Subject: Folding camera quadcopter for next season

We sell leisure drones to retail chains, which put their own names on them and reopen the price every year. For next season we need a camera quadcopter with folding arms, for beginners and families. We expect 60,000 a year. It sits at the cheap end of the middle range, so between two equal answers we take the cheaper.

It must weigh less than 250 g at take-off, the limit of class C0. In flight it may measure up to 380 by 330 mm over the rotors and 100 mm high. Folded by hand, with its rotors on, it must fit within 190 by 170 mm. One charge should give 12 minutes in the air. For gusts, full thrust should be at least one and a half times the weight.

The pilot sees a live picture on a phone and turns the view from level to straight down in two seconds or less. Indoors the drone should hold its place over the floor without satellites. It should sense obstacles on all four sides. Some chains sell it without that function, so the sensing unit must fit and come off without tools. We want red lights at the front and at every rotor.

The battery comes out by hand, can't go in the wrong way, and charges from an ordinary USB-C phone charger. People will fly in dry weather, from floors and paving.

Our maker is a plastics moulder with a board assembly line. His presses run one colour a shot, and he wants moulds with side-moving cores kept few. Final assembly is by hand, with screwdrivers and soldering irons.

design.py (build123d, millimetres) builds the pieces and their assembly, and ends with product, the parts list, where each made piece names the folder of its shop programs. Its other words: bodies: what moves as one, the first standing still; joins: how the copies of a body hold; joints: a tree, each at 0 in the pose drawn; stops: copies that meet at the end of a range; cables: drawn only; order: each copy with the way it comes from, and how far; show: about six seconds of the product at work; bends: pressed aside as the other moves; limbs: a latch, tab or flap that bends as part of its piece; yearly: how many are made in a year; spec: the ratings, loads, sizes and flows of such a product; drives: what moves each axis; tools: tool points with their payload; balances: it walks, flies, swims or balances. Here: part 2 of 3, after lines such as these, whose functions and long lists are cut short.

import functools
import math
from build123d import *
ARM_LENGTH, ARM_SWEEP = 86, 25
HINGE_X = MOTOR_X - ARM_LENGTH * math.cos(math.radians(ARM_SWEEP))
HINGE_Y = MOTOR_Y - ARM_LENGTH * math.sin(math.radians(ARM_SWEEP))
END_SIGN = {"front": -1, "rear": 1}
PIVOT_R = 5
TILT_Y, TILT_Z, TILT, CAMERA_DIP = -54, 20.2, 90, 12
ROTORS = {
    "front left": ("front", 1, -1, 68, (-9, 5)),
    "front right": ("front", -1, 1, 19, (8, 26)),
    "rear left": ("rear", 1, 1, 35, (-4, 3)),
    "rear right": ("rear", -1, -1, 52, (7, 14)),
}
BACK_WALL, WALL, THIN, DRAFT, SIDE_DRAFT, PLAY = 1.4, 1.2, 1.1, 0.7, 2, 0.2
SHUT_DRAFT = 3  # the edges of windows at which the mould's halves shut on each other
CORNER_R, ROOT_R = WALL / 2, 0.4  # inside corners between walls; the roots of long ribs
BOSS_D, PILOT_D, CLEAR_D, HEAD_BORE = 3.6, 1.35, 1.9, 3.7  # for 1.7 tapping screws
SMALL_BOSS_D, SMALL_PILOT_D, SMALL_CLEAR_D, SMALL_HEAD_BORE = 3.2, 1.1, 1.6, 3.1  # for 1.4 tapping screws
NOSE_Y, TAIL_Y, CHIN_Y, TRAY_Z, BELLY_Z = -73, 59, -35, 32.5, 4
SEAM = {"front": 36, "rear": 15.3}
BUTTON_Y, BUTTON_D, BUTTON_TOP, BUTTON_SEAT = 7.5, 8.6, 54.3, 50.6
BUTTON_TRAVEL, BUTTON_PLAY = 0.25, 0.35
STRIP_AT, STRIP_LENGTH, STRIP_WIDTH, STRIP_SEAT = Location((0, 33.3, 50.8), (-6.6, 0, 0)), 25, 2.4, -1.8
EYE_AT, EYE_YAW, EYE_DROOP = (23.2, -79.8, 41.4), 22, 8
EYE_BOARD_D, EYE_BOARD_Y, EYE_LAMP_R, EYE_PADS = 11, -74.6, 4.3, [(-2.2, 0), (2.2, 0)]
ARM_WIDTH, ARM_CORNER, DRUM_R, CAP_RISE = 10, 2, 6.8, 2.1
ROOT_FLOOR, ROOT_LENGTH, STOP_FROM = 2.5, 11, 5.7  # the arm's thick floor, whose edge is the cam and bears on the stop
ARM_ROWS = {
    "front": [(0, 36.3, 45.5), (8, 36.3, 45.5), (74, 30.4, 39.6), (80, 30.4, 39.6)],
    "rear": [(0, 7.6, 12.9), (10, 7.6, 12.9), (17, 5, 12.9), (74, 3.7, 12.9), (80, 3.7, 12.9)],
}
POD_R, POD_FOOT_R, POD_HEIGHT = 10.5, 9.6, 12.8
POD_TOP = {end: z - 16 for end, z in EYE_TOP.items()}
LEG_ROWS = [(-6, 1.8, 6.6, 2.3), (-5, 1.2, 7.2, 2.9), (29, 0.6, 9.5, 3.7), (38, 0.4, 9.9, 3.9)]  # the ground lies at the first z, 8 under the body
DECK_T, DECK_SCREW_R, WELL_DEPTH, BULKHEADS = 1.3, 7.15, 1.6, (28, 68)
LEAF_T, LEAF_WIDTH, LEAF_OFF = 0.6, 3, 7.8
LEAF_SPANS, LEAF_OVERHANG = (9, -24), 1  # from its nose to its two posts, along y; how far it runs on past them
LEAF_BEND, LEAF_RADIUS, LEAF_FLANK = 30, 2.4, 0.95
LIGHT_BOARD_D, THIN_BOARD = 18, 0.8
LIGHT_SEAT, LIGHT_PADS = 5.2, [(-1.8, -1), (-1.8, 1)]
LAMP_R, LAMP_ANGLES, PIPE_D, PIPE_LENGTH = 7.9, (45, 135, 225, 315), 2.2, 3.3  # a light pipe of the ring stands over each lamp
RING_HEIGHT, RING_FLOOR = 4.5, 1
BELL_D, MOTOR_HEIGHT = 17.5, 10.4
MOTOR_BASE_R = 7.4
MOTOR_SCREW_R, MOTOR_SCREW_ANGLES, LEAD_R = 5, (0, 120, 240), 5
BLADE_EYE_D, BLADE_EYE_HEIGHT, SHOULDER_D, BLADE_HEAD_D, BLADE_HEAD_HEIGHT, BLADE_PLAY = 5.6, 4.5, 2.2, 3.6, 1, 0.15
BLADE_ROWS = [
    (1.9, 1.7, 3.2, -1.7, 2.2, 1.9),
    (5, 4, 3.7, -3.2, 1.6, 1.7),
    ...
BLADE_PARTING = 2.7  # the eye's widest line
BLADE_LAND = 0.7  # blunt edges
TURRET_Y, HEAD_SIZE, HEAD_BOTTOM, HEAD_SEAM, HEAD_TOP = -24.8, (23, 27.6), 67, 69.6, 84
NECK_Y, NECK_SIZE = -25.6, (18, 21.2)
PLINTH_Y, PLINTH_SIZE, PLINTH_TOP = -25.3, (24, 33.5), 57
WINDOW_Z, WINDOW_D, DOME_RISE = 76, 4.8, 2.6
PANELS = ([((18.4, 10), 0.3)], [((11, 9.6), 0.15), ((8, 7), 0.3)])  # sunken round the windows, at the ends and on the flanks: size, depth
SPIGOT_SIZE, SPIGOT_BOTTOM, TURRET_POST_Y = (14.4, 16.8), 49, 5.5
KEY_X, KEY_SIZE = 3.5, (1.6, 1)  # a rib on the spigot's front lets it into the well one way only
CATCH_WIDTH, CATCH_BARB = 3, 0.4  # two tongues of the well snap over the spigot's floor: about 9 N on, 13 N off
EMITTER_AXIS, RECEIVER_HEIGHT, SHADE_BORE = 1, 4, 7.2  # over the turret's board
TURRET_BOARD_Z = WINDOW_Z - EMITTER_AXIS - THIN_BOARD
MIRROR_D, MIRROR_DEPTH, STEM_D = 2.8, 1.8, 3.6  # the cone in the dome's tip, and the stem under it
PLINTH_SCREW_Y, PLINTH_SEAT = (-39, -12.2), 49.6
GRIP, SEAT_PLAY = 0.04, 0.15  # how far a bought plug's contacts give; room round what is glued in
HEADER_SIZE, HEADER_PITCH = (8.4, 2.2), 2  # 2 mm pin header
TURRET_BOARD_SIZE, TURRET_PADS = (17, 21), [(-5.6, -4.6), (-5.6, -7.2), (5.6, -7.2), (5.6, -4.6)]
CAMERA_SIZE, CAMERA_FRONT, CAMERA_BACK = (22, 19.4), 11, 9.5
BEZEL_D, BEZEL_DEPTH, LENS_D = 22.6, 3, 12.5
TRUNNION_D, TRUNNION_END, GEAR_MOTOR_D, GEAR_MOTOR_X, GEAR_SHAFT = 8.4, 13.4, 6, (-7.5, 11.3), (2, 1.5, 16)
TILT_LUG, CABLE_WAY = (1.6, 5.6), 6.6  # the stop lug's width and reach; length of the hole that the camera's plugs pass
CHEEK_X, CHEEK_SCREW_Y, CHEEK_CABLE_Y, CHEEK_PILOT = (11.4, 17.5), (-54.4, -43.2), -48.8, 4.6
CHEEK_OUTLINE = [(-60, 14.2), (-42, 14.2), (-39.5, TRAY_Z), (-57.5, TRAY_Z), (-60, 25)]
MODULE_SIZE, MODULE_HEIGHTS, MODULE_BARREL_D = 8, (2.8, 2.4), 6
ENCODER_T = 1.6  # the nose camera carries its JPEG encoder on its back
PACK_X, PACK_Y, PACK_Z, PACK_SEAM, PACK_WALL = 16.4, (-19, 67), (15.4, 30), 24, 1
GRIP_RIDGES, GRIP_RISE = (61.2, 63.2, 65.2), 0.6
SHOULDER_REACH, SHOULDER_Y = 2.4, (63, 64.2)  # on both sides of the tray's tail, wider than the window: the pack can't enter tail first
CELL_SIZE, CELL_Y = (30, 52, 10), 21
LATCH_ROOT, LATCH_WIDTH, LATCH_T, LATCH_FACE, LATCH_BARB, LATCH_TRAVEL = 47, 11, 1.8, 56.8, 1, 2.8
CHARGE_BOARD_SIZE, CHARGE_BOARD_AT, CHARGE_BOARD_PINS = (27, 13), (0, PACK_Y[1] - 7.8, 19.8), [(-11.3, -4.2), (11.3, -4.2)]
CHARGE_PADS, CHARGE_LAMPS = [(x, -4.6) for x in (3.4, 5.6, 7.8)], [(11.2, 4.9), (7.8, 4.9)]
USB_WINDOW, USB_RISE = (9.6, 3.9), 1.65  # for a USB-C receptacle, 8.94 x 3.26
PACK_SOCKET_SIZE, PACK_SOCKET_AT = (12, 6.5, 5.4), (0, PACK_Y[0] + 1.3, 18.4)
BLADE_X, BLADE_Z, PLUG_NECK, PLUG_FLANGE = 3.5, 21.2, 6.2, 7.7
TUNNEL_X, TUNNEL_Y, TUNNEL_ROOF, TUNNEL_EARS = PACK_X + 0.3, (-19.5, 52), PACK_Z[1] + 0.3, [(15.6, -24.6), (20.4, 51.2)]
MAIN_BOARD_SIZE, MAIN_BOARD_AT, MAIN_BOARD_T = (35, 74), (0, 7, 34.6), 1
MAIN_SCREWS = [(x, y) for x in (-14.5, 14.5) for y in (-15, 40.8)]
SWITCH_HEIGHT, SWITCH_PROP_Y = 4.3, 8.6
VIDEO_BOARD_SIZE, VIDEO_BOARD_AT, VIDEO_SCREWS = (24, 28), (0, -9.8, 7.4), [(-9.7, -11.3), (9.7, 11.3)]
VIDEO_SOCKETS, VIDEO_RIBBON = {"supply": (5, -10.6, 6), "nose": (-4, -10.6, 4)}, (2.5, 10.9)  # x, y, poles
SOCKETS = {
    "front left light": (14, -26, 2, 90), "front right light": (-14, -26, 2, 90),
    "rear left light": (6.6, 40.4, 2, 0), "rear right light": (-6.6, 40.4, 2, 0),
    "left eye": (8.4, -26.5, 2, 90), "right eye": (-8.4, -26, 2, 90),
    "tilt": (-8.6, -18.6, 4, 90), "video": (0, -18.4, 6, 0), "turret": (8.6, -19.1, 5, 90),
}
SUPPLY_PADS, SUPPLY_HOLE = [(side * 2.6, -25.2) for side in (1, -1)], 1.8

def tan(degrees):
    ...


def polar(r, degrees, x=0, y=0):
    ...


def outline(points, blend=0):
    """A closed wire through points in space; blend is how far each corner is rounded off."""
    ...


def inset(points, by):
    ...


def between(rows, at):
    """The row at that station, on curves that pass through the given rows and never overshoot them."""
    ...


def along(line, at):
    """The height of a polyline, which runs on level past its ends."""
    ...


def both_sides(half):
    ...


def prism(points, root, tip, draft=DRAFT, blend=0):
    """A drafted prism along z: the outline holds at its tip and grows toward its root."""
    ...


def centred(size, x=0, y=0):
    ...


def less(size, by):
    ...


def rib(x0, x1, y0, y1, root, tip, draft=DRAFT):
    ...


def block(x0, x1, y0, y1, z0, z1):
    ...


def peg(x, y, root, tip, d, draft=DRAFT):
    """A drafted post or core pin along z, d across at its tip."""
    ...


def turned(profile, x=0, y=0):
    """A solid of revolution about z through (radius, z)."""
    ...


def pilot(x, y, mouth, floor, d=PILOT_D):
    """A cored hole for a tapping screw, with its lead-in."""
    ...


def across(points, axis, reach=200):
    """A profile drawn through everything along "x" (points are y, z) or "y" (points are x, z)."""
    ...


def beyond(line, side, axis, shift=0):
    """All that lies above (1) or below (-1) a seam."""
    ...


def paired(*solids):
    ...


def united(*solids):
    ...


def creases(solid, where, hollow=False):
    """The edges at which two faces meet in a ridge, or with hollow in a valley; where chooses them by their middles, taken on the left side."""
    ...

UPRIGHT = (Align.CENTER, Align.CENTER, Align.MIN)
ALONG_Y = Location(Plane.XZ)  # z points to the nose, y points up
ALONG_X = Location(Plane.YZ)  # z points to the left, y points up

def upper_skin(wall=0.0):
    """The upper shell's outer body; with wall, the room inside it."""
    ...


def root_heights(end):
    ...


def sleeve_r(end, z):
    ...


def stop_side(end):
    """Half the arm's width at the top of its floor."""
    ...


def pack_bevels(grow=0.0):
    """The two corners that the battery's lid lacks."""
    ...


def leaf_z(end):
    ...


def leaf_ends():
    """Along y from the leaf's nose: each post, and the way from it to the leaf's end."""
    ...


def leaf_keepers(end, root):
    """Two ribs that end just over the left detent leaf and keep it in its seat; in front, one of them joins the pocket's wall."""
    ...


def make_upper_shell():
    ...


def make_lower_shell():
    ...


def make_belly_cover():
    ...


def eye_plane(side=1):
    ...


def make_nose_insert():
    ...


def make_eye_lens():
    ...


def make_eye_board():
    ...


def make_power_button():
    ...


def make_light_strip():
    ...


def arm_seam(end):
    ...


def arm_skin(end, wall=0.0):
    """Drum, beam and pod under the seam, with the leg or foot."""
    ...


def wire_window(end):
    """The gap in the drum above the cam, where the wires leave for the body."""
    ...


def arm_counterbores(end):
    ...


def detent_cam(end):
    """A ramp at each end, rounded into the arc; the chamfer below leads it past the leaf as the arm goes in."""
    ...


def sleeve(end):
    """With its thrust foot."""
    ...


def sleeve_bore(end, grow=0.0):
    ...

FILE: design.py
def arm(end):
    """The arm that folds anticlockwise."""
    bottom, _, _ = root_heights(end)
    seat, pod, seam = POD_TOP[end] - LIGHT_SEAT, POD_TOP[end] - POD_HEIGHT, ARM_ROWS[end][-1][2]
    # The root's thick floor, two screw seats in the pod, four ledges and a key for the light board
    inner = [rib(-8, ROOT_LENGTH, -8, 8, bottom - 3, bottom + ROOT_FLOOR)]
    inner += [Pos(ARM_LENGTH) * rib(-2.6, 2.6, side * (DECK_SCREW_R - 2.6), side * 12, pod, pod + WELL_DEPTH + THIN) for side in (1, -1)]
    inner += [Pos(ARM_LENGTH) * Rot(Z=angle) * rib(LAMP_R - 0.9, 12, -0.5, 0.5, pod, seat) for angle in LAMP_ANGLES]
    inner += [Pos(ARM_LENGTH) * rib(LIGHT_BOARD_D / 2 - 0.7, 12, -0.5, 0.5, pod - 8, seat + 1)]
    rim, half = POD_TOP[end] - DECK_T, ARM_WIDTH / 2 - THIN + 0.1
    with BuildPart() as piece:
        add(arm_skin(end))
        add([arm_skin(end, THIN).cut(*inner), beyond(arm_seam(end), 1, "y")], mode=Mode.SUBTRACT)
        # The pod's wall rises to the motor deck and is open toward the beam
        wall = turned([(POD_R - THIN, seam), (POD_R, seam), (POD_R - 0.03, rim), (POD_R - THIN + 0.03, rim)], ARM_LENGTH)
        add(wall.cut(rib(ARM_LENGTH - 12, ARM_LENGTH, -half, half, rim + 1, seam - 0.1)))
        # The floor's edge is square where it meets the stop
        add(rib(2, ROOT_LENGTH - 1, -3, ROOT_FLOOR * tan(DRAFT) - stop_side(end), bottom + ROOT_FLOOR, bottom))
        add([wire_window(end), *arm_counterbores(end)], mode=Mode.SUBTRACT)
        add([detent_cam(end), sleeve(end)])
        add([sleeve_bore(end), *(peg(ARM_LENGTH, side * DECK_SCREW_R, pod, pod + 4, SMALL_CLEAR_D, 0) for side in (1, -1))], mode=Mode.SUBTRACT)
    return piece.part


@functools.cache
def make_front_left_arm():
    return arm("front")


def make_front_right_arm():
    return mirror(make_front_left_arm(), Plane.XZ)


@functools.cache
def make_rear_right_arm():
    return arm("rear")


def make_rear_left_arm():
    return mirror(make_rear_right_arm(), Plane.XZ)


@functools.cache
def cap_skin(end, wall=0.0):
    """Drum lid and beam above the seam."""
    _, seam, top = root_heights(end)
    half, r = ARM_WIDTH / 2 - wall, DRUM_R - wall
    with BuildPart(mode=Mode.PRIVATE) as skin:
        with BuildLine(Plane.XZ) as path:
            Polyline((1.5, seam), *arm_seam(end)[1:])
        with BuildSketch(Plane.YZ.offset(1.5)) as section:
            Polygon(*both_sides([(half + 0.06, seam - 2.5), (half - 0.1, top - wall)]), align=None)
            fillet(section.vertices().group_by(Axis.Y)[-1], 1.7 - wall)
        sweep(path=path.wire(), transition=Transition.RIGHT)
        add(turned([(0, top - wall), (r - 0.6, top - wall), (r - 0.02, top - wall - 0.5), (r + 0.02, seam - 2), (0, seam - 2)]))
    return skin.part


def arm_cap(end):
    """Goes over the sleeve once the wires lie in the arm, and is welded on; it closes the arm to a tube."""
    seam, top, half = arm_seam(end), root_heights(end)[2], ARM_WIDTH / 2 - THIN
    with BuildPart() as cap:
        add(cap_skin(end))
        add([cap_skin(end, THIN), beyond(seam, -1, "y")], mode=Mode.SUBTRACT)
        # Two bulkheads reach into the arm and line the cap up
        add([rib(s - 0.5, s + 0.5, -y, y, along(seam, s) + 1.4, along(seam, s) + tip) for s in BULKHEADS for y, tip in ((half + 0.3, 0.1), (half - 0.2, -1))])
        add([peg(0, 0, top - 2, top + 1, 2 * sleeve_r(end, top - THIN) + 0.1, 0), peg(ARM_LENGTH, 0, seam[-1][1] - 1, POD_TOP[end] + 1, 2 * POD_R + PLAY, 1)], mode=Mode.SUBTRACT)
    return cap.part


def make_front_arm_cap():
    return arm_cap("front")


def make_rear_arm_cap():
    return arm_cap("rear")


def deck_holes():
    """Through the motor deck and the light ring: motor screws, shaft end, leads; (x, y, d)."""
    return [*((*polar(MOTOR_SCREW_R, a), 1.8) for a in MOTOR_SCREW_ANGLES), (0, 0, 4.4), (-LEAD_R - 0.6, 0, 3.6)]


def light_holes():
    """The ring's light pipes pass through the deck; (x, y, d)."""
    return [(*polar(LAMP_R, a), PIPE_D + 0.3) for a in LAMP_ANGLES]


def make_motor_deck():
    """The lid of a pod; it comes off with its motor. Its top lies on z = 0."""
    tip = WELL_DEPTH + THIN - POD_HEIGHT
    with BuildPart() as deck:
        with BuildSketch(Plane.XZ):
            Polygon((0, 0), (POD_R - 0.3, 0), (POD_R - 0.06, -0.3), (POD_R - 0.03, -DECK_T), (0, -DECK_T), align=None)
        revolve(axis=Axis.Z)
        # Screw bosses, and tabs that centre it in the pod
        add([peg(0, side * DECK_SCREW_R, -0.6, tip, SMALL_BOSS_D - 0.2) for side in (1, -1)])
        add([Rot(Z=a) * rib(POD_R - 2.4, POD_R - 1.35, -1.2, 1.2, -0.6, -DECK_T - 1.2) for a in (0, 113, -113)])
        add([pilot(0, side * DECK_SCREW_R, tip, tip + 5.5, SMALL_PILOT_D) for side in (1, -1)], mode=Mode.SUBTRACT)
        for x, y, d in deck_holes() + light_holes():
            with Locations((x, y)):
                Hole(d / 2, DECK_T)
    return deck.part


def leaf_path():
    """Centre line of one side of the leaf's nose: start of the foot bend, both ends of the flank, tip."""
    r, a = LEAF_RADIUS + LEAF_T / 2, math.radians(LEAF_BEND)
    run, rise = r * math.sin(a), r * (1 - math.cos(a))
    flank = LEAF_FLANK * math.cos(a), LEAF_FLANK * math.sin(a)
    return [(2 * run + flank[0], 0), (run + flank[0], rise), (run, rise + flank[1]), (0, 2 * rise + flank[1])]


def make_detent_leaf():
    foot, low, high, tip = leaf_path()
    with BuildPart() as leaf:
        with BuildSketch(Plane.XZ):
            with BuildLine():
                for span, s in leaf_ends():
                    Line((span + s * LEAF_OVERHANG, 0), (s * foot[0], 0))
                    TangentArc((s * foot[0], 0), (s * low[0], low[1]), tangent=(-s, 0))
                    Line((s * low[0], low[1]), (s * high[0], high[1]))
                ThreePointArc(high, tip, (-high[0], high[1]))
                offset(amount=LEAF_T / 2, side=Side.BOTH, kind=Kind.INTERSECTION)
            make_face()
            with Locations((sum(LEAF_SPANS) / 2, 0)):
                Rectangle(LEAF_SPANS[0] - LEAF_SPANS[1] + 2 * LEAF_OVERHANG, 10, mode=Mode.INTERSECT)
        extrude(amount=LEAF_WIDTH / 2, both=True)
    return leaf.part


def make_light_ring():
    """Four pipes bring the lamps' light up to a cone of 45 degrees, which turns it out into the rim."""
    inner, cone = POD_R - 1.15, POD_R - 1.15 - MOTOR_BASE_R - 0.1
    with BuildPart() as ring:
        with BuildSketch(Plane.XZ):
            Polygon((0, 0), (POD_R - 0.2, 0), (POD_R, 0.3), (POD_R + 0.05, RING_HEIGHT - 0.3), (POD_R - 0.2, RING_HEIGHT), (inner + 0.1, RING_HEIGHT),
                    (inner, RING_FLOOR + cone), (inner - cone, RING_FLOOR), (0, RING_FLOOR), align=None)
        revolve(axis=Axis.Z)
        add([peg(*polar(LAMP_R, a), 0, -PIPE_LENGTH, PIPE_D) for a in LAMP_ANGLES])
        for x, y, d in deck_holes():
            with Locations((x, y, RING_FLOOR)):
                Hole(d / 2)
    return ring.part


def make_light_board():
    r = LIGHT_BOARD_D / 2
    with BuildPart() as board:
        with BuildSketch():
            Circle(r)
            # Notches for the deck's bosses, the motor's leads and the pod's key
            with Locations((0, r), (0, -r)):
                SlotCenterToCenter(2 * (r - DECK_SCREW_R), SMALL_BOSS_D + 0.4, rotation=90, mode=Mode.SUBTRACT)
            with Locations((-r, 0)):
                RectangleRounded(2 * (r - LEAD_R + 0.6), 4, 1, mode=Mode.SUBTRACT)
            with Locations((r, 0)):
                RectangleRounded(2.2, 1.4, 0.5, mode=Mode.SUBTRACT)
        extrude(amount=THIN_BOARD)
    return board.part


# ================================================================ rotors
def blade_lines(s, hand):
    """Points on the blade's camber line at that station, each with its half thickness."""
    _, lead, lead_z, trail, trail_z, thick = between(BLADE_ROWS, s)
    camber = 0.05 * (lead - trail)
    return [(hand * (lead + (trail - lead) * t), lead_z + (trail_z - lead_z) * t + camber * 4 * t * (1 - t), (BLADE_LAND + (thick - BLADE_LAND) * full) / 2)
            for t, full in ((0, 0), (0.12, 0.7), (0.35, 1), (0.62, 0.92), (0.85, 0.65), (1, 0))]


BLADE_STATIONS = (1.9, 4, 7, 11, 16, 22, 29, 36, 43, 50, 55, 59, 62)


def blade(hand):
    rings = []
    for s in BLADE_STATIONS:
        upper, lower = ([Vector(s, y, z + side * half) for y, z, half in blade_lines(s, hand)] for side in (1, -1))
        rings.append(Wire([Edge.make_spline(upper), Edge.make_line(upper[-1], lower[-1]), Edge.make_spline(lower[::-1]), Edge.make_line(lower[0], upper[0])]))
    r, top = BLADE_EYE_D / 2, BLADE_EYE_HEIGHT
    with BuildPart() as piece:
        with BuildSketch(Plane.XZ):
            Polygon((0, 0), (r - 0.3, 0), (r - 0.04, 0.3), (r, BLADE_PARTING), (r - 0.03, top - 0.3), (r - 0.3, top), (0, top), align=None)
        revolve(axis=Axis.Z)
        add(Solid.make_loft(rings))
        with Locations((0, 0, top)):
            CounterBoreHole(SHOULDER_D / 2 + 0.1, BLADE_HEAD_D / 2 + 0.1, BLADE_HEAD_HEIGHT, top)
    return piece.part


def make_blade_a():
    return blade(-1)


def make_blade_b():
    return blade(1)


SHOULDER_LENGTH, BLADE_THREAD = BLADE_EYE_HEIGHT - BLADE_HEAD_HEIGHT + BLADE_PLAY, (1.6, 0.35, 2.2)  # M1.6
RECESS_SPAN, RECESS_WIDTH, RECESS_DEPTH = 1.8, 0.5, 0.7


def recess_outline():
    a, b = RECESS_SPAN / 2, RECESS_WIDTH / 2
    return [(c * u - s * v, s * u + c * v) for c, s in ((1, 0), (0, 1), (-1, 0), (0, -1)) for u, v in ((a, -b), (a, b), (b, b))]


def make_blade_screw():
    d, _, length = BLADE_THREAD
    head, top = BLADE_HEAD_D / 2, SHOULDER_LENGTH + BLADE_HEAD_HEIGHT
    with BuildPart() as screw:
        with BuildSketch(Plane.XZ):
            Polygon((0, -length), (d / 2 - 0.2, -length), (d / 2, 0.2 - length), (d / 2, 0), (SHOULDER_D / 2, 0), (SHOULDER_D / 2, SHOULDER_LENGTH),
                    (head, SHOULDER_LENGTH), (head, top - 0.25), (head - 0.25, top), (0, top), align=None)
        revolve(axis=Axis.Z)
        with BuildSketch(Plane.XY.offset(top)):
            Polygon(*recess_outline(), align=None)
        extrude(amount=-RECESS_DEPTH, mode=Mode.SUBTRACT)
    return screw.part


# Outrunner 1503: nine teeth, twelve magnets, a 1.5 shaft in two 681X bearings
SHAFT_D, BEARING_D, BEARING_WIDTH, BEARING_Z = 1.5, 4, 2, (0.5, 5.2)
BASE_HEIGHT, STACK_Z, BELL_SKIRT, BELL_ROOF = 2.1, (3.7, 6.7), 2.8, 8


def make_motor_base():
    with BuildPart() as base:
        Cylinder(MOTOR_BASE_R, BASE_HEIGHT, align=UPRIGHT)
        Cylinder(2.6, BEARING_Z[1] + BEARING_WIDTH, align=UPRIGHT)
        add([peg(0, 0, 0, BEARING_Z[0] + BEARING_WIDTH, BEARING_D, 0), peg(0, 0, BEARING_Z[1], 8, BEARING_D, 0), peg(0, 0, 0, 8, 3, 0),
             *(peg(*polar(MOTOR_SCREW_R, a), 0, BASE_HEIGHT, 1.6, 0) for a in MOTOR_SCREW_ANGLES),
             *(peg(*polar(LEAD_R + 0.6, a), 0, BASE_HEIGHT, 3.2, 0) for a in (60, 180, 300))], mode=Mode.SUBTRACT)
    return base.part


def make_motor_stator():
    middle, stack = sum(STACK_Z) / 2, STACK_Z[1] - STACK_Z[0]
    with BuildPart() as stator:
        with Locations((0, 0, middle)):
            Cylinder(7.5, stack)
            Cylinder(6.8, stack, mode=Mode.SUBTRACT)
            with PolarLocations(7.2, 9, start_angle=20):
                Box(1.4, 1, stack, mode=Mode.SUBTRACT)
            Cylinder(3.5, stack)
            with PolarLocations(5.15, 9):
                Box(3.6, 1.2, stack)
                Box(2.8, 2.5, stack + 1.8)
            Cylinder(2.6, stack, mode=Mode.SUBTRACT)
    return stator.part


def make_motor_bearing():
    with BuildPart() as bearing:
        Cylinder(BEARING_D / 2, BEARING_WIDTH, align=UPRIGHT)
        Hole(SHAFT_D / 2)
    return bearing.part


def make_motor_bell():
    r = BELL_D / 2
    with BuildPart() as bell:
        with BuildSketch(Plane.XZ):  # shaft with its clip, hub, roof and steel skirt
            Polygon((0, -0.5), (SHAFT_D / 2, -0.5), (SHAFT_D / 2, 0.1), (1.4, 0.1), (1.4, 0.45), (SHAFT_D / 2, 0.45), (SHAFT_D / 2, 7.25), (1.2, 7.25), (1.2, BELL_ROOF),
                    (r - 0.45, BELL_ROOF), (r - 0.45, BELL_SKIRT), (r, BELL_SKIRT), (r, MOTOR_HEIGHT - 0.7), (r - 0.7, MOTOR_HEIGHT), (0, MOTOR_HEIGHT), align=None)
        revolve(axis=Axis.Z)
        with BuildSketch(Plane.XY.offset(MOTOR_HEIGHT)) as windows:
            Circle(r - 1.1)
            Circle(2.4, mode=Mode.SUBTRACT)
            Rectangle(BELL_D, 3.8, mode=Mode.SUBTRACT)
            Rectangle(1.4, BELL_D, mode=Mode.SUBTRACT)
            fillet(windows.vertices(), 0.4)
            with Locations((PIVOT_R, 0), (-PIVOT_R, 0)):
                Circle(BLADE_THREAD[0] / 2)
        extrude(amount=BELL_ROOF - MOTOR_HEIGHT, mode=Mode.SUBTRACT)
    return bell.part


def make_motor_magnets():
    with BuildPart() as magnets:
        with BuildSketch(Plane.XY.offset(STACK_Z[0] - 0.3)):
            Circle(BELL_D / 2 - 0.45)
            Circle(7.7, mode=Mode.SUBTRACT)
            with PolarLocations(7.7, 12):
                Rectangle(0.8, 0.5, mode=Mode.SUBTRACT)
        extrude(amount=STACK_Z[1] - STACK_Z[0] + 0.6)
    return magnets.part


# ================================================================ turret
def tub(size, y, rim, floor, corner, edge, draft=1.5, finish=fillet):
    """A drafted body with rounded corners, size at its rim and a rounded or chamfered edge round its floor."""
    with BuildPart(mode=Mode.PRIVATE) as body:
        with BuildSketch(Plane.XY.offset(rim)):
            with Locations((0, y)):
                RectangleRounded(*size, corner)
        extrude(amount=floor - rim, taper=draft)
        if edge:
            finish(body.edges().group_by(Axis.Z)[-1 if floor > rim else 0], edge)
    return body.part


def window_planes():
    """The outer face at each of the turret's five windows."""
    lean = (WINDOW_Z - HEAD_SEAM) * tan(1)
    faces = [Plane((u * (HEAD_SIZE[0] / 2 - lean), TURRET_Y + v * (HEAD_SIZE[1] / 2 - lean), WINDOW_Z), (-v, u, 0), (u, v, 0)) for u, v in ((0, -1), (1, 0), (0, 1), (-1, 0))]
    return [*faces, Plane((0, TURRET_Y, HEAD_TOP))]


def window_cores():
    """What the four side cores form: a sunken panel, in two steps on the flanks, with a round, bevelled window in it."""
    cores, r = [], (WINDOW_D + PLAY) / 2
    for k, plane in enumerate(window_planes()[:4]):
        steps = [prism(centred(size), 3, -depth, 3, 1.4) for size, depth in PANELS[k % 2]]
        floor = -PANELS[k % 2][-1][1]
        window = turned([(0, 1), (r + 0.55, 1), (r + 0.45, floor + 0.1), (r + 0.02, floor - 0.25), (r, -1.9), (0, -1.9)])
        cores.append(Location(plane) * united(*steps, window))
    return cores


def turret_posts():
    return [NECK_Y + s * TURRET_POST_Y for s in (1, -1)]


def dome_hole():
    return peg(0, TURRET_Y, HEAD_TOP - 1.5, HEAD_TOP, WINDOW_D + PLAY)


def make_turret_cap():
    board_top = TURRET_BOARD_Z + THIN_BOARD
    with BuildPart() as cap:
        add(tub(HEAD_SIZE, TURRET_Y, HEAD_SEAM, HEAD_TOP, 2.6, 2.1, 1))
        add(tub(less(HEAD_SIZE, 1.4), TURRET_Y, HEAD_SEAM, HEAD_TOP - 1.4, 1.3, 0.8, 1), mode=Mode.SUBTRACT)
        # Screw posts, and a tube that shades the receiver from the emitters
        bore, low = SHADE_BORE / 2, board_top + 1.1
        add(turned([(bore - 0.1, HEAD_TOP - 1), (bore + 1.1, HEAD_TOP - 1), (bore + 1, low), (bore, low)], 0, TURRET_Y))
        add([peg(0, y, HEAD_TOP - 1, board_top, SMALL_BOSS_D - 0.2) for y in turret_posts()])
        add(rib(-1.3, 1.3, turret_posts()[1], TURRET_Y - bore - 0.4, HEAD_TOP - 1, board_top + 1.3))
        add([*window_cores(), dome_hole(),
             *(pilot(0, y, board_top, board_top + 4.8, SMALL_PILOT_D) for y in turret_posts())], mode=Mode.SUBTRACT)
    return cap.part


def turret_base_skin(wall=0.0):
    grown = bool(wall) * 0.01
    return united(tub(less(HEAD_SIZE, wall), TURRET_Y, HEAD_SEAM + grown, HEAD_BOTTOM + wall, 2.6 - wall, 2.1 - wall, 1),
                  tub(less(NECK_SIZE, wall), NECK_Y, HEAD_BOTTOM + wall + 0.5, PLINTH_TOP + wall, 2.8 - wall, 0, 1),
                  tub(less(SPIGOT_SIZE, wall), NECK_Y, PLINTH_TOP + wall + 0.1, SPIGOT_BOTTOM + wall, 2.2 - wall, 0 if wall else 0.5, DRAFT, chamfer))


def turret_counterbores():
    return [peg(0, y, SPIGOT_BOTTOM - 1, TURRET_BOARD_Z - THIN, SMALL_HEAD_BORE - 0.1, 0.55) for y in turret_posts()]


def header_seat(bottom, top):
    return prism(centred(less(HEADER_SIZE, -SEAT_PLAY / 2), 0, NECK_Y), bottom, top, 0)


def spigot_key(play=0.0, draft=DRAFT):
    (width, reach), face = KEY_SIZE, NECK_Y - SPIGOT_SIZE[1] / 2
    return rib(KEY_X - width / 2 - play, KEY_X + width / 2 + play, face - reach - play, face + 0.6, PLINTH_TOP + 0.5, SPIGOT_BOTTOM + 0.5 - play, draft)


def catch_slots():
    """In both sides of the spigot, down to its floor."""
    x, half = SPIGOT_SIZE[0] / 2, CATCH_WIDTH / 2 + 0.5
    return paired(rib(x - 2, x, NECK_Y - half, NECK_Y + half, PLINTH_TOP + 1.5, SPIGOT_BOTTOM + THIN, SHUT_DRAFT))


def make_turret_base():
    with BuildPart() as base:
        add(turret_base_skin())
        add(turret_base_skin(THIN), mode=Mode.SUBTRACT)
        # The key, hollow posts for the board and the cap's screws, and tabs that line up the cap
        add([spigot_key(), *(peg(0, y, SPIGOT_BOTTOM + 0.6, TURRET_BOARD_Z, 5, 0.55) for y in turret_posts())])
        add([rib(s * 9, s * 10, TURRET_Y + t * 8.8, TURRET_Y + t * 6.4, HEAD_BOTTOM + 0.9, HEAD_SEAM + 1) for s in (1, -1) for t in (1, -1)])
        add([*turret_counterbores(), *(peg(0, y, TURRET_BOARD_Z - 2, TURRET_BOARD_Z, SMALL_CLEAR_D, 0) for y in turret_posts()),
             header_seat(SPIGOT_BOTTOM - 1, SPIGOT_BOTTOM + 2), *catch_slots()], mode=Mode.SUBTRACT)
    return base.part


def plinth_skin(wall=0.0):
    depth = 7
    return tub([s + 2 * depth * tan(10) - 2 * wall for s in PLINTH_SIZE], PLINTH_Y, PLINTH_TOP - depth, PLINTH_TOP - wall, 4 - wall, wall / 2 or 0.9, 10)


def plinth_well():
    return tub(less(SPIGOT_SIZE, -PLAY / 2), NECK_Y, PLINTH_TOP + THIN / 10, SPIGOT_BOTTOM - 0.2, 2.2, THIN / 2, DRAFT).fuse(spigot_key(PLAY, SHUT_DRAFT))


def catch_barb():
    """Section of the left barb: a lead-in of 25 degrees above, and below a face of 45 that lies on the edge of the spigot's floor."""
    z = SPIGOT_BOTTOM + THIN
    edge = SPIGOT_SIZE[0] / 2 - (PLINTH_TOP - z) * tan(DRAFT)
    tip, root = edge - CATCH_BARB, edge + 0.3
    return [(root, z - 0.3), (tip, z + CATCH_BARB), (tip, z + CATCH_BARB + 0.2), (root, z + CATCH_BARB + 0.2 + (root - tip) / tan(25))]


def catch_slits():
    """On both sides of each tongue, which tapers down to its barb."""
    (root, low), *_ = catch_barb()
    top = PLINTH_TOP - THIN
    half = CATCH_WIDTH / 2 + (top - low) * tan(SHUT_DRAFT)
    return paired(*(rib(root - 0.5, root + 1.7, NECK_Y + s * half, NECK_Y + s * (half + 1), SPIGOT_BOTTOM - 3, top, SHUT_DRAFT) for s in (1, -1)))


def catch_gaps():
    """Free the tongue in each side of the well: a window under its barb, and its slits."""
    (root, low), (tip, _), *_ = catch_barb()
    half = CATCH_WIDTH / 2 + 0.5
    return [*paired(rib(tip - 0.7, root + 1.7, NECK_Y - half, NECK_Y + half, SPIGOT_BOTTOM - 3, low)), *catch_slits()]


def make_turret_plinth():
    floor = SPIGOT_BOTTOM - 0.2 - THIN
    with BuildPart() as plinth:
        add(plinth_skin())
        add([plinth_skin(THIN), Pos(Z=0.03) * upper_skin()], mode=Mode.SUBTRACT)
        # Well for the turret's spigot and its socket, and screw bosses
        add(tub(less(SPIGOT_SIZE, -THIN), NECK_Y, PLINTH_TOP - 0.5, floor, 2.2 + THIN, 1.5 * THIN, DRAFT))
        fillet(creases(plinth.part, lambda x, y, z: z > PLINTH_TOP - THIN - 0.1, hollow=True), THIN / 2)
        add([peg(0, y, PLINTH_TOP - 0.6, PLINTH_SEAT, BOSS_D - 0.1) for y in PLINTH_SCREW_Y])
        add([plinth_well(), header_seat(floor - 1, SPIGOT_BOTTOM), *catch_gaps(),
             *(pilot(0, y, PLINTH_SEAT, PLINTH_SEAT + 5.5) for y in PLINTH_SCREW_Y)], mode=Mode.SUBTRACT)
        add(paired(Pos(Y=NECK_Y) * across(catch_barb(), "y", CATCH_WIDTH / 2 - 0.1)))
    return plinth.part


def make_turret_window():
    """A dome that passes infrared; its flange lies on z = 0."""
    r, straight = WINDOW_D / 2, 1.4
    with BuildPart() as window:
        with BuildSketch(Plane.XZ):
            with BuildLine():
                Polyline((r, straight), (r + 0.03, 0), (r + 0.6, 0), (r + 0.62, -1), (r - 1, -1), (r - 1.05, 1.1), (0, 1.1), (0, straight + 1.3))
                RadiusArc((0, straight + 1.3), (r, straight), 2.9)
            make_face()
        revolve(axis=Axis.Z)
    return window.part


def make_turret_dome():
    """A light guide: the cone in its tip mirrors level echoes from any side down the stem, onto the receiver. Its flange lies on z = 0."""
    r, tip, rim = WINDOW_D / 2, 1.4 + DOME_RISE, MIRROR_D / 2
    equator = tip - math.sqrt(r * r - rim * rim)
    foot = TURRET_BOARD_Z + THIN_BOARD + RECEIVER_HEIGHT + 0.4 - (HEAD_TOP - 1.4)
    with BuildPart() as dome:
        with BuildSketch(Plane.XZ):
            with BuildLine():
                Polyline((r, equator), (r + 0.03, 0), (r + 0.6, 0), (r + 0.62, -1), (STEM_D / 2 + 0.05, -1), (STEM_D / 2, foot), (0, foot), (0, tip - MIRROR_DEPTH), (rim, tip))
                RadiusArc((rim, tip), (r, equator), r)
            make_face()
        revolve(axis=Axis.Z)
    return dome.part


def flat_board(size, thickness, holes, d, corner=1.5):
    with BuildPart() as board:
        with BuildSketch():
            RectangleRounded(*size, corner)
            with Locations(*holes):
                Circle(d / 2, mode=Mode.SUBTRACT)
        extrude(amount=thickness)
    return board.part


def make_turret_board():
    return flat_board(TURRET_BOARD_SIZE, THIN_BOARD, [(0, y - TURRET_Y) for y in turret_posts()], SMALL_CLEAR_D)


def header_pins():
    return [(k - 1.5) * HEADER_PITCH for k in range(4)]


def make_turret_header():
    with BuildPart() as header:
        Box(*HEADER_SIZE, 2, align=UPRIGHT)
        with Locations(*((x, 0, -3.5) for x in header_pins())):
            Box(0.5, 0.5, 8, align=UPRIGHT)
    return header.part


def make_turret_socket():
    with BuildPart() as socket:
        with Locations((0, 0, -4.3)):
            Box(*HEADER_SIZE, 4.3, align=UPRIGHT)
        with Locations(*((x, 0, -3.6) for x in header_pins())):
            Box(0.5 - GRIP, 0.5 - GRIP, 3.6, align=UPRIGHT, mode=Mode.SUBTRACT)
    return socket.part


# ================================================================ camera, drawn about the tilt axis with the lens toward +z
def camera_skin(depth, wall=0.0):
    shell = tub(less(CAMERA_SIZE, wall), 0, 0, depth - math.copysign(wall, depth), 4.6 - wall, (2 if depth > 0 else 3.6) - wall, 1)
    return shell if wall else shell.fuse(ALONG_X * peg(0, 0, -TRUNNION_END, TRUNNION_END, TRUNNION_D, 0) & block(-20, 20, -20, 20, 0, depth))


CAMERA_SCREWS = [(5.8, 6), (-5.8, -6)]
MODULE_Z = CAMERA_FRONT - THIN - 1 - MODULE_HEIGHTS[0]


def camera_half(depth, *features):
    way = math.copysign(1, depth)
    cradle = rib(6.2, 7.2, -4, 5.6, depth, 0)
    with BuildPart(mode=Mode.PRIVATE) as half:
        add(camera_skin(depth))
        add(camera_skin(depth, THIN).cut(cradle, *features), mode=Mode.SUBTRACT)
        add(ALONG_X * peg(0, 0, -20, 20, GEAR_MOTOR_D + SEAT_PLAY, 0) & block(-20, 20, -20, 20, -way, GEAR_MOTOR_D * way), mode=Mode.SUBTRACT)
    return half.part


def make_camera_front():
    fence = prism(centred([MODULE_SIZE + 2.3] * 2), CAMERA_FRONT, MODULE_Z + 0.8)
    bosses = [solid for x, y in CAMERA_SCREWS for solid in (peg(x, y, CAMERA_FRONT, 0, SMALL_BOSS_D - 0.2), rib(x - 1.2, x + 1.2, y, 2 * y, CAMERA_FRONT, 0))]
    with BuildPart() as front:
        add(camera_half(CAMERA_FRONT, fence, *bosses))
        # Pocket for the camera module, screw holes, and holes for the bezel's pegs
        add([prism(centred([MODULE_SIZE + 0.2] * 2), MODULE_Z - 1, MODULE_Z + MODULE_HEIGHTS[0]), peg(0, 0, MODULE_Z, CAMERA_FRONT + 1, MODULE_BARREL_D + 0.3, 0),
             *(pilot(x, y, 0, 4.6, SMALL_PILOT_D) for x, y in CAMERA_SCREWS),
             *(peg(0, s * 6.9, CAMERA_FRONT + 1, CAMERA_FRONT - 1.3, 1.3) for s in (1, -1))], mode=Mode.SUBTRACT)
    return front.part


def camera_counterbores():
    return [peg(x, y, -CAMERA_BACK - 1, -THIN, SMALL_HEAD_BORE - 0.1) for x, y in CAMERA_SCREWS]


def make_camera_back():
    with BuildPart() as back:
        add(camera_half(-CAMERA_BACK, *(prism(centred((10, 10), x + math.copysign(2.5, x), y + math.copysign(2.5, y)), -CAMERA_BACK - 1, 0, DRAFT, 2.2) for x, y in CAMERA_SCREWS)))
        width, reach = TILT_LUG  # on the left trunnion; it ends the tilt both ways
        add(rib(CAMERA_SIZE[0] / 2 - 0.8, TRUNNION_END - 0.1, -width / 2, width / 2, 0.6 - TRUNNION_D / 2, -reach))
        add([*camera_counterbores(), *(peg(x, y, -2, 0, SMALL_CLEAR_D, 0) for x, y in CAMERA_SCREWS)], mode=Mode.SUBTRACT)
    return back.part


GLASS_T = 0.8


def make_camera_bezel():
    r, seat = BEZEL_D / 2, BEZEL_DEPTH - 0.2 - GLASS_T
    with BuildPart() as bezel:
        with BuildSketch(Plane.XZ):
            Polygon((3.6, 0), (r - 1.2, 0), (r, 0.9), (r - 0.05, BEZEL_DEPTH - 0.6), (r - 0.6, BEZEL_DEPTH), (LENS_D / 2 + 0.3, BEZEL_DEPTH),
                    (LENS_D / 2 + 0.12, BEZEL_DEPTH - 0.3), (LENS_D / 2 + 0.1, seat), (4.4, seat), (3.6, 1), align=None)
        revolve(axis=Axis.Z)
        add([peg(0, s * 6.9, 0, -1, 1.1, 2) for s in (1, -1)])
    return bezel.part


def make_lens_glass():
    with BuildPart() as glass:
        Cylinder(LENS_D / 2, GLASS_T, align=UPRIGHT)
    return glass.part

def camera_module(depth):
    """Its barrel begins at the same height whatever lies behind it."""
    with BuildPart() as module:
        with Locations((0, 0, MODULE_HEIGHTS[0] - depth)):
            Box(MODULE_SIZE, MODULE_SIZE, depth, align=UPRIGHT)
        Cylinder(MODULE_BARREL_D / 2, sum(MODULE_HEIGHTS), align=UPRIGHT)
        chamfer(module.edges().sort_by(Axis.Z)[-1], 0.6)
    return module.part


def make_camera_module():
    return camera_module(MODULE_HEIGHTS[0] + ENCODER_T)


def make_flow_camera():
    return camera_module(MODULE_HEIGHTS[0])


def make_tilt_motor():
    with BuildPart() as motor:
        with BuildSketch(Plane.YZ.offset(GEAR_MOTOR_X[0])):
            Circle(GEAR_MOTOR_D / 2)
        extrude(amount=GEAR_MOTOR_X[1] - GEAR_MOTOR_X[0])
        add(ALONG_X * peg(0, 0, GEAR_MOTOR_X[1] - 3, GEAR_MOTOR_X[1], GEAR_SHAFT[0] + 0.04, 0), mode=Mode.SUBTRACT)
    return motor.part


def flatted(first, last, play=0.0):
    d, flat, _ = GEAR_SHAFT
    return peg(0, 0, first, last, d + play, 0).cut(block(-d, d, flat - d / 2 + play / 2, d, GEAR_MOTOR_X[1] + 0.3, 30))


def make_tilt_shaft():
    with BuildPart() as shaft:
        add(ALONG_X * flatted(GEAR_MOTOR_X[1] - 3, GEAR_SHAFT[2]))
    return shaft.part


def cheek_skin(wall=0.0):
    """The left cheek, drawn along z, open toward the camera."""
    points = inset(CHEEK_OUTLINE, wall)
    blends = [5.5 - wall, 4 - wall, 0, 0, 3 - wall]
    rings = [(points, CHEEK_X[0] - wall), (inset(points, 0.06 + 0.02 * wall), CHEEK_X[1] - 1 - wall / 2), (inset(points, 1 - wall / 2), CHEEK_X[1] - wall)]
    return Solid.make_loft([outline([(*p, x) for p in ring], blends) for ring, x in rings], ruled=True)


def cheek_pilots():
    return [pilot(sum(CHEEK_X) / 2, y, TRAY_Z, TRAY_Z - CHEEK_PILOT) for y in CHEEK_SCREW_Y]


def cheek_gaps():
    gaps = [[(TILT_Y + u, TILT_Z + v) for u, v in ((-1, 2.8), (2.4, 1.6), (4.2, 5.2), (0.4, 6.6))], centred((CABLE_WAY - 1.4, 4), CHEEK_CABLE_Y, TRAY_Z)]
    return [ALONG_X * prism(gap, CHEEK_X[0] - 1, CHEEK_X[1] - THIN - 0.6 * k, SHUT_DRAFT if k else DRAFT) for k, gap in enumerate(gaps)]


def camera_cheek(driven):
    inner, outer = CHEEK_X
    bore = TRUNNION_D / 2 + PLAY
    pads = [rib(y - 1.8, y + 1.8, TRAY_Z - 5.5, TRAY_Z + 1, outer, sum(CHEEK_X) / 2 - 1.8) for y in CHEEK_SCREW_Y]
    socket = peg(TILT_Y, TILT_Z, outer, inner, 2 * bore + 2.4)
    floor, hub, lug = outer - THIN, GEAR_MOTOR_X[1] + 0.5, TILT_LUG[0] / 2 + 0.02
    with BuildPart() as cheek:
        add(ALONG_X * cheek_skin())
        add(ALONG_X * cheek_skin(THIN).cut(*pads, socket), mode=Mode.SUBTRACT)
        add(ALONG_X * turned([(0, inner - 0.01), (bore + 0.3, inner - 0.01), (bore, inner + 0.3), (bore - 0.06, floor), (0, floor)], TILT_Y, TILT_Z), mode=Mode.SUBTRACT)
        add(cheek_pilots(), mode=Mode.SUBTRACT)
        if driven:  # a quarter of the socket is open for the stop lug, and the gear motor's shaft is keyed into a hub
            add(Pos(0, TILT_Y, TILT_Z) * ALONG_X * rib(-lug, 6.3, -lug, 6.3, inner - 1, TRUNNION_END + 0.3), mode=Mode.SUBTRACT)
            add(ALONG_X * peg(TILT_Y, TILT_Z, floor + 0.3, hub, GEAR_SHAFT[0] + 2.6))
            add(Pos(0, TILT_Y, TILT_Z) * ALONG_X * flatted(hub - 0.2, GEAR_SHAFT[2] + 0.4, 0.04), mode=Mode.SUBTRACT)
        else:  # the cables climb through the socket's wall and the top
            add(cheek_gaps(), mode=Mode.SUBTRACT)
    return cheek.part


def make_left_camera_cheek():
    return camera_cheek(True)


def make_right_camera_cheek():
    return mirror(camera_cheek(False), Plane.YZ)


# ================================================================ battery drawer, tunnel and boards
def pack_skin(floor, wall=0.0):
    size = less((2 * PACK_X, PACK_Y[1] - PACK_Y[0]), wall)
    skin = tub(size, sum(PACK_Y) / 2, PACK_SEAM, floor + math.copysign(wall, PACK_SEAM - floor), 2.6 - wall, 1.3 - wall / 2, DRAFT)
    if floor < PACK_SEAM:
        return skin
    skin = skin.cut(*pack_bevels(-wall))
    return skin.fillet(1.5 * PACK_WALL - wall, creases(skin, lambda x, y, z: z > PACK_SEAM + 1))


def grip_ridges(face, half):
    """Across the pack's tail, for the thumb above and the finger below."""
    way = math.copysign(1, face - PACK_SEAM)
    root, tip = face - way * 0.1, face + way * GRIP_RISE
    return [across([(y - 0.5, root), (y - 0.3, tip), (y + 0.3, tip), (y + 0.5, root)], "x", half) for y in GRIP_RIDGES]


def charge_pins():
    return [(CHARGE_BOARD_AT[0] + x, CHARGE_BOARD_AT[1] + y) for x, y in CHARGE_BOARD_PINS]


def usb_notch():
    width, height = USB_WINDOW
    return rib(-width / 2, width / 2, PACK_Y[1] - 1.3, PACK_Y[1] + 1, PACK_SEAM + 1, CHARGE_BOARD_AT[2] + THIN_BOARD + USB_RISE - height / 2, SHUT_DRAFT)


def blade_slots():
    return paired(rib(BLADE_X - 0.6, BLADE_X + 0.6, PACK_Y[0] - 1, PACK_Y[0] + 1.3, PACK_SEAM + 1, BLADE_Z - 2, SHUT_DRAFT))


def make_battery_tray():
    floor, board_z = PACK_Z[0] + 0.5, CHARGE_BOARD_AT[2]
    with BuildPart() as tray:
        add(pack_skin(PACK_Z[0]))
        add(pack_skin(PACK_Z[0], PACK_WALL), mode=Mode.SUBTRACT)
        # Seats and pins for the charging board, fences for the cell, a cradle for the blade socket, tabs that line up the lid
        add([*(peg(x, CHARGE_BOARD_AT[1] + s * y, floor, board_z, 3) for x, y in CHARGE_BOARD_PINS for s in (1, -1)),
             *(peg(x, y, board_z, board_z + THIN_BOARD + 0.8, 1.4, 0) for x, y in charge_pins())])
        add([rib(-9, 9, CELL_Y + s * (CELL_SIZE[1] / 2 + 0.5), CELL_Y + s * (CELL_SIZE[1] / 2 + 1.5), floor, floor + 3) for s in (1, -1)])
        back, seat = PACK_SOCKET_AT[1] + PACK_SOCKET_SIZE[1] + 0.05, PACK_SOCKET_AT[2]
        add([rib(-6, 6, back, back + WALL, floor, seat + 1.4), *paired(rib(4.6, 5.8, PACK_Y[0] + 0.6, back + 0.5, floor, seat))])
        add(paired(rib(PACK_X - 2.3, PACK_X - 1.1, -13, -11, PACK_SEAM - 0.2, PACK_SEAM + 1.2), rib(PACK_X - 2.3, PACK_X - 0.6, -13, -11, floor + 0.3, PACK_SEAM)))
        add(grip_ridges(PACK_Z[0], 9))
        add(paired(rib(PACK_X - 0.6, PACK_X + SHOULDER_REACH, *SHOULDER_Y, PACK_SEAM, PACK_Z[0] + 1.5)))
        add([usb_notch(), *blade_slots()], mode=Mode.SUBTRACT)
    return tray.part


def latch_gaps():
    """A slit on each side of the latch, and its travel under its skirt."""
    half, tail, below = LATCH_WIDTH / 2, PACK_Y[1], PACK_SEAM - 1
    slit = rib(half, half + 1, LATCH_ROOT, tail + 1, below, PACK_Z[1] + 0.3, SHUT_DRAFT)
    return [*paired(slit), rib(-half - 0.5, half + 0.5, tail - 2, tail + 0.5, below, PACK_SEAM + LATCH_TRAVEL, SHUT_DRAFT)]


def make_battery_lid():
    top, half = PACK_Z[1], LATCH_WIDTH / 2
    with BuildPart() as lid:
        add(pack_skin(top))
        # The roof is thicker under the latch and round its root
        pads = [rib(-x, x, first, last, top, top - LATCH_T) for x, first, last in ((half + 0.5, LATCH_ROOT - 1, PACK_Y[1]), (PACK_X, LATCH_ROOT - 9, LATCH_ROOT + 4))]
        add(pack_skin(top, PACK_WALL).cut(*pads), mode=Mode.SUBTRACT)
        add([peg(x, y, top - 0.5, CHARGE_BOARD_AT[2] + THIN_BOARD, 3.4) for x, y in charge_pins()])
        add([peg(x, y, CHARGE_BOARD_AT[2], CHARGE_BOARD_AT[2] + THIN_BOARD + 1.4, 1.6, 0) for x, y in charge_pins()], mode=Mode.SUBTRACT)
        # The latch: a tongue of the lid with a barb and thumb ridges
        add(latch_gaps(), mode=Mode.SUBTRACT)
        add([across([(LATCH_FACE - 3, top - 0.1), (LATCH_FACE - 0.6, top + LATCH_BARB), (LATCH_FACE, top + LATCH_BARB), (LATCH_FACE, top - 0.1)], "x", half - 1),
             *grip_ridges(top, half - 1)])
        with Locations(*((CHARGE_BOARD_AT[0] + x, CHARGE_BOARD_AT[1] + y, top) for x, y in CHARGE_LAMPS)):
            Hole(0.7, PACK_WALL + 0.05)
    return lid.part


def make_cell():
    with BuildPart() as cell:
        Box(*CELL_SIZE, align=UPRIGHT)
        fillet(cell.edges().filter_by(Axis.Y), 2)
    return cell.part


def make_charge_board():
    return flat_board(CHARGE_BOARD_SIZE, THIN_BOARD, CHARGE_BOARD_PINS, SMALL_CLEAR_D)


def make_battery_socket():
    with BuildPart() as socket:
        Box(*PACK_SOCKET_SIZE, align=(Align.CENTER, Align.MIN, Align.MIN))
        with Locations(*((s * BLADE_X, 0, BLADE_Z - PACK_SOCKET_AT[2]) for s in (1, -1))):
            Box(0.7, 5.8, 3.4, align=(Align.CENTER, Align.MIN, Align.CENTER), mode=Mode.SUBTRACT)
    return socket.part


def make_battery_plug():
    """It hangs from the main board by its two pins, and its neck slides down into the tunnel's front wall; y = 0 is that wall's inner face."""
    board = MAIN_BOARD_AT[2] - BLADE_Z
    with BuildPart() as plug:
        add([block(-PLUG_FLANGE, PLUG_FLANGE, -7.1, -WALL - 0.2, -3, board), block(-PLUG_NECK, PLUG_NECK, -WALL - 0.2, 0.15, -3, 3),
             block(-PLUG_FLANGE, PLUG_FLANGE, 0.15, 0.45, -3, 3)])
        add(paired(block(BLADE_X - 0.3, BLADE_X + 0.3, 0.4, 7, -1.5, 1.5)))
        add([peg(x, y - TUNNEL_Y[0], board, board + MAIN_BOARD_T + 0.8, SUPPLY_HOLE - 0.3, 0) for x, y in SUPPLY_PADS])
    return plug.part


def tunnel_skin(wall=0.0):
    half, rim = TUNNEL_X + WALL - wall, SEAM["rear"] - bool(wall)
    skin = rib(-half, half, TUNNEL_Y[0] - WALL + wall + 0.15 * bool(wall), TUNNEL_Y[1] + 2 * bool(wall), rim, TUNNEL_ROOF + WALL - wall, 0.55)
    return skin.fillet(CORNER_R + WALL - wall, [edge for edge in skin.edges() if edge.center().Z > rim + 1 and edge.center().Y < TUNNEL_Y[1] - 1])


def plug_slot():
    """Through the front wall for the plug's neck and, under it, the video board's wires; through the roof for its flange and blades."""
    front, top = TUNNEL_Y[0], TUNNEL_ROOF + WALL
    return united(rib(-PLUG_NECK - 0.1, PLUG_NECK + 0.1, front - 3, front + 1, 10, top, SHUT_DRAFT), rib(-PLUG_FLANGE - 0.3, PLUG_FLANGE + 0.3, front + 0.02, front + 7.4, TUNNEL_ROOF - 1, top))


def tunnel_mouth():
    """What lies behind the tunnel's leaning rear edge."""
    return rib(-30, 30, TUNNEL_Y[1] - 0.05, TUNNEL_Y[1] + 10, TUNNEL_ROOF + 5, SEAM["rear"] - 1, SHUT_DRAFT)


def tunnel_pilots():
    return [pilot(x, y, MAIN_BOARD_AT[2], TUNNEL_ROOF + 0.8, SMALL_PILOT_D) for x, y in MAIN_SCREWS]


def tunnel_vents():
    """Cooling air passes between the cell and the board."""
    with BuildPart(mode=Mode.PRIVATE) as vents:
        with BuildSketch(Plane.XY.offset(TUNNEL_ROOF)):
            with Locations((0, 14)), GridLocations(11, 19, 2, 3):
                RectangleRounded(8, 15, 2)
        extrude(amount=WALL, taper=DRAFT)
    return [*vents.solids(), *paired(*(peg(x, y, SEAM["rear"], SEAM["rear"] + WALL, CLEAR_D) for x, y in TUNNEL_EARS))]


def make_battery_tunnel():
    deck, rim = TUNNEL_ROOF + WALL, SEAM["rear"]
    (x, y), (rear_x, rear_y) = TUNNEL_EARS
    with BuildPart() as tunnel:
        add(tunnel_skin())
        add([tunnel_skin(WALL), plug_slot(), tunnel_mouth()], mode=Mode.SUBTRACT)
        # Ribs beside the plug; posts for the main board, one of them under its switch; four ears
        add(paired(rib(PLUG_FLANGE + 0.4, PLUG_FLANGE + 1.5, TUNNEL_Y[0] - 4.5, TUNNEL_Y[0] - 0.8, rim, TUNNEL_ROOF - CORNER_R, 0.55)))
        add([*(peg(u, v, deck - 0.3, MAIN_BOARD_AT[2], SMALL_BOSS_D) for u, v in MAIN_SCREWS), peg(0, SWITCH_PROP_Y, deck - 0.3, MAIN_BOARD_AT[2], 2)])
        add(paired(rib(x - 2.3, x + 2.2, y - 2.3, TUNNEL_Y[0] - 0.8, rim, rim + WALL), rib(TUNNEL_X + 0.6, rear_x, rear_y - 3.5, TUNNEL_Y[1] - 0.3, rim, rim + WALL),
                   peg(rear_x, rear_y, rim, rim + WALL, BOSS_D + 0.3), *leaf_keepers("rear", rim + 0.6)))
        add([*tunnel_pilots(), *tunnel_vents()], mode=Mode.SUBTRACT)
    return tunnel.part


def make_main_board():
    with BuildPart() as board:
        add(flat_board(MAIN_BOARD_SIZE, MAIN_BOARD_T, [(x, y - MAIN_BOARD_AT[1]) for x, y in MAIN_SCREWS], SMALL_CLEAR_D, 2))
        with Locations(*((x, y - MAIN_BOARD_AT[1], MAIN_BOARD_T) for x, y in SUPPLY_PADS)):
            Hole(SUPPLY_HOLE / 2)
    return board.part


def make_video_board():
    return flat_board(VIDEO_BOARD_SIZE, THIN_BOARD, VIDEO_SCREWS, SMALL_CLEAR_D)


def make_switch_body():
    with BuildPart() as body:
        Box(6, 6, 3.5, align=UPRIGHT)
        with GridLocations(7.5, 4.5, 2, 2):
            Box(1.5, 0.7, 0.3, align=UPRIGHT)
        with Locations((0, 0, 3.5)):
            Hole(1.8, 1.5 + BUTTON_TRAVEL)
    return body.part


def make_switch_plunger():
    with BuildPart() as plunger:
        with Locations((0, 0, 2)):
            Cylinder(1.75, SWITCH_HEIGHT - 2, align=UPRIGHT)
    return plunger.part


SOCKET_HEIGHT, PLUG_TOP = 4.25, 6.3  # JST SH, 1.0 pitch


def signal_socket(poles):
    with BuildPart() as socket:
        Box(poles + 2, 2.9, SOCKET_HEIGHT, align=UPRIGHT)
        add([block(-poles / 2 - 0.5, poles / 2 + 0.5, -0.9, 0.9, 1.3, 5), block(-0.3, 0.3, 0.9, 1.2, 1.3, 5)], mode=Mode.SUBTRACT)
    return socket.part


def signal_plug(poles):
    with BuildPart() as plug:
        add([block(-poles / 2 - 0.5, poles / 2 + 0.5, -0.9 - GRIP / 2, 0.9 + GRIP / 2, 1.3, SOCKET_HEIGHT), block(-0.25, 0.25, 0.9, 1.15, 1.3, SOCKET_HEIGHT),
             block(-poles / 2 - 1, poles / 2 + 1, -1.4, 1.4, SOCKET_HEIGHT, PLUG_TOP)])
    return plug.part


def make_socket_2():
    return signal_socket(2)


def make_socket_4():
    return signal_socket(4)


def make_socket_5():
    return signal_socket(5)


def make_socket_6():
    return signal_socket(6)


def make_plug_2():
    return signal_plug(2)


def make_plug_4():
    return signal_plug(4)


def make_plug_5():
    return signal_plug(5)


def make_plug_6():
    return signal_plug(6)


def tapping_screw(d, length):
    """Pan head with a cross recess; its head bears on z = 0."""
    head, height = round(0.95 * d, 2), round(0.83 * d, 2)
    with BuildPart() as screw:
        with BuildSketch(Plane.XZ):
            Polygon((0, -length), (0.15, -length), (d / 2, 0.8 * d - length), (d / 2, 0), (head, 0), (head, 0.55 * height), (0.7 * head, height), (0, height), align=None)
        revolve(axis=Axis.Z)
        with BuildSketch(Plane.XY.offset(height)):
            Polygon(*recess_outline(), align=None)
        extrude(amount=-height / 2, mode=Mode.SUBTRACT)
    return screw.part


def make_shell_screw():
    return tapping_screw(1.7, 6)


def make_short_screw():
    return tapping_screw(1.7, 5)


def make_arm_screw():
    return tapping_screw(1.4, 5)


def make_board_screw():
    return tapping_screw(1.4, 4)


def make_turret_screw():
    return tapping_screw(1.4, 6)


def make_motor_screw():
    with BuildPart() as screw:
        with BuildSketch(Plane.XZ):
            Polygon((0, -4), (0.6, -4), (0.8, -3.8), (0.8, 0), (1.6, 0), (1.6, 0.6), (1, 1.3), (0, 1.3), align=None)
        revolve(axis=Axis.Z)
        with BuildSketch(Plane.XY.offset(1.3)):
            Polygon(*recess_outline(), align=None)
        extrude(amount=-0.7, mode=Mode.SUBTRACT)
    return screw.part


# ================================================================ places
FLIP = Rot(X=180)
RISE = -LEG_ROWS[0][0]  # all pieces are placed this much higher than they are drawn, so that the feet stand on z = 0
RAISED = Pos(Z=RISE)
TILTED = RAISED * Pos(0, TILT_Y, TILT_Z) * Rot(X=CAMERA_DIP)
CAMERA_AT = TILTED * ALONG_Y
CORNERS = list(ROTORS)
MAIN_TOP = MAIN_BOARD_AT[2] + MAIN_BOARD_T


def arm_place(corner):
    end, side = ROTORS[corner][:2]
    return RAISED * Pos(side * HINGE_X, END_SIGN[end] * HINGE_Y) * Rot(Z=90 - side * (90 - END_SIGN[end] * ARM_SWEEP))


def deck_place(corner, rise=0.0):
    return arm_place(corner) * Pos(ARM_LENGTH, 0, POD_TOP[ROTORS[corner][0]] + rise)


def rotor_place(corner):
    return Pos(deck_place(corner, RING_FLOOR).position) * Rot(Z=ROTORS[corner][3])


def pivot_place(corner, k):
    return rotor_place(corner) * Rot(Z=180 * k) * Pos(PIVOT_R, 0, MOTOR_HEIGHT)


def blade_places(hand):
    return [pivot_place(c, k) * Pos(Z=BLADE_PLAY / 2) * Rot(Z=ROTORS[c][4][k]) for c in CORNERS if ROTORS[c][2] == hand for k in (0, 1)]


def leaf_place(corner):
    end, side = ROTORS[corner][:2]
    return RAISED * Location(Plane((side * (HINGE_X - LEAF_OFF - LEAF_T / 2), END_SIGN[end] * HINGE_Y, leaf_z(end) + LEAF_WIDTH / 2), (0, 1, 0), (side, 0, 0)))


def eye_board_place(side):
    return RAISED * Pos(side * EYE_AT[0], EYE_BOARD_Y + THIN_BOARD, EYE_AT[2]) * ALONG_Y


def socket_places(poles):
    places = [RAISED * Pos(x, y, MAIN_TOP) * Rot(Z=angle) for x, y, n, angle in SOCKETS.values() if n == poles]
    return places + [RAISED * Pos(VIDEO_BOARD_AT) * Pos(x, y, THIN_BOARD) for x, y, n in VIDEO_SOCKETS.values() if n == poles]


if __name__ == "__main__":
    blade_a, blade_b, blade_screw = make_blade_a(), make_blade_b(), make_blade_screw()
    front_cap, rear_cap, deck = make_front_arm_cap(), make_rear_arm_cap(), make_motor_deck()
    leaf, ring, light = make_detent_leaf(), make_light_ring(), make_light_board()
    base, stator, bearing, bell, magnets = make_motor_base(), make_motor_stator(), make_motor_bearing(), make_motor_bell(), make_motor_magnets()
    eye_lens, eye_board, window = make_eye_lens(), make_eye_board(), make_turret_window()
    socket_2, socket_4, plug_2, plug_4 = make_socket_2(), make_socket_4(), make_plug_2(), make_plug_4()
    socket_5, socket_6, plug_5, plug_6 = make_socket_5(), make_socket_6(), make_plug_5(), make_plug_6()
    shell_screw, short_screw, arm_screw = make_shell_screw(), make_short_screw(), make_arm_screw()
    board_screw, turret_screw, motor_screw = make_board_screw(), make_turret_screw(), make_motor_screw()
    assembly = Compound(children=[
        RAISED * make_lower_shell(),  # Lower shell-1
        RAISED * make_upper_shell(),  # Upper shell-1
        RAISED * make_belly_cover(),  # Belly cover-1
        RAISED * make_nose_insert(),  # Nose insert-1
        *[RAISED * Location(eye_plane(side)) * eye_lens for side in (1, -1)],  # Eye lens
        RAISED * Pos(0, BUTTON_Y) * make_power_button(),  # Power button-1
        RAISED * STRIP_AT * make_light_strip(),  # Light strip-1
        arm_place("front left") * make_front_left_arm(),  # Front left arm-1
        arm_place("front right") * make_front_right_arm(),  # Front right arm-1
        arm_place("rear left") * make_rear_left_arm(),  # Rear left arm-1
        arm_place("rear right") * make_rear_right_arm(),  # Rear right arm-1
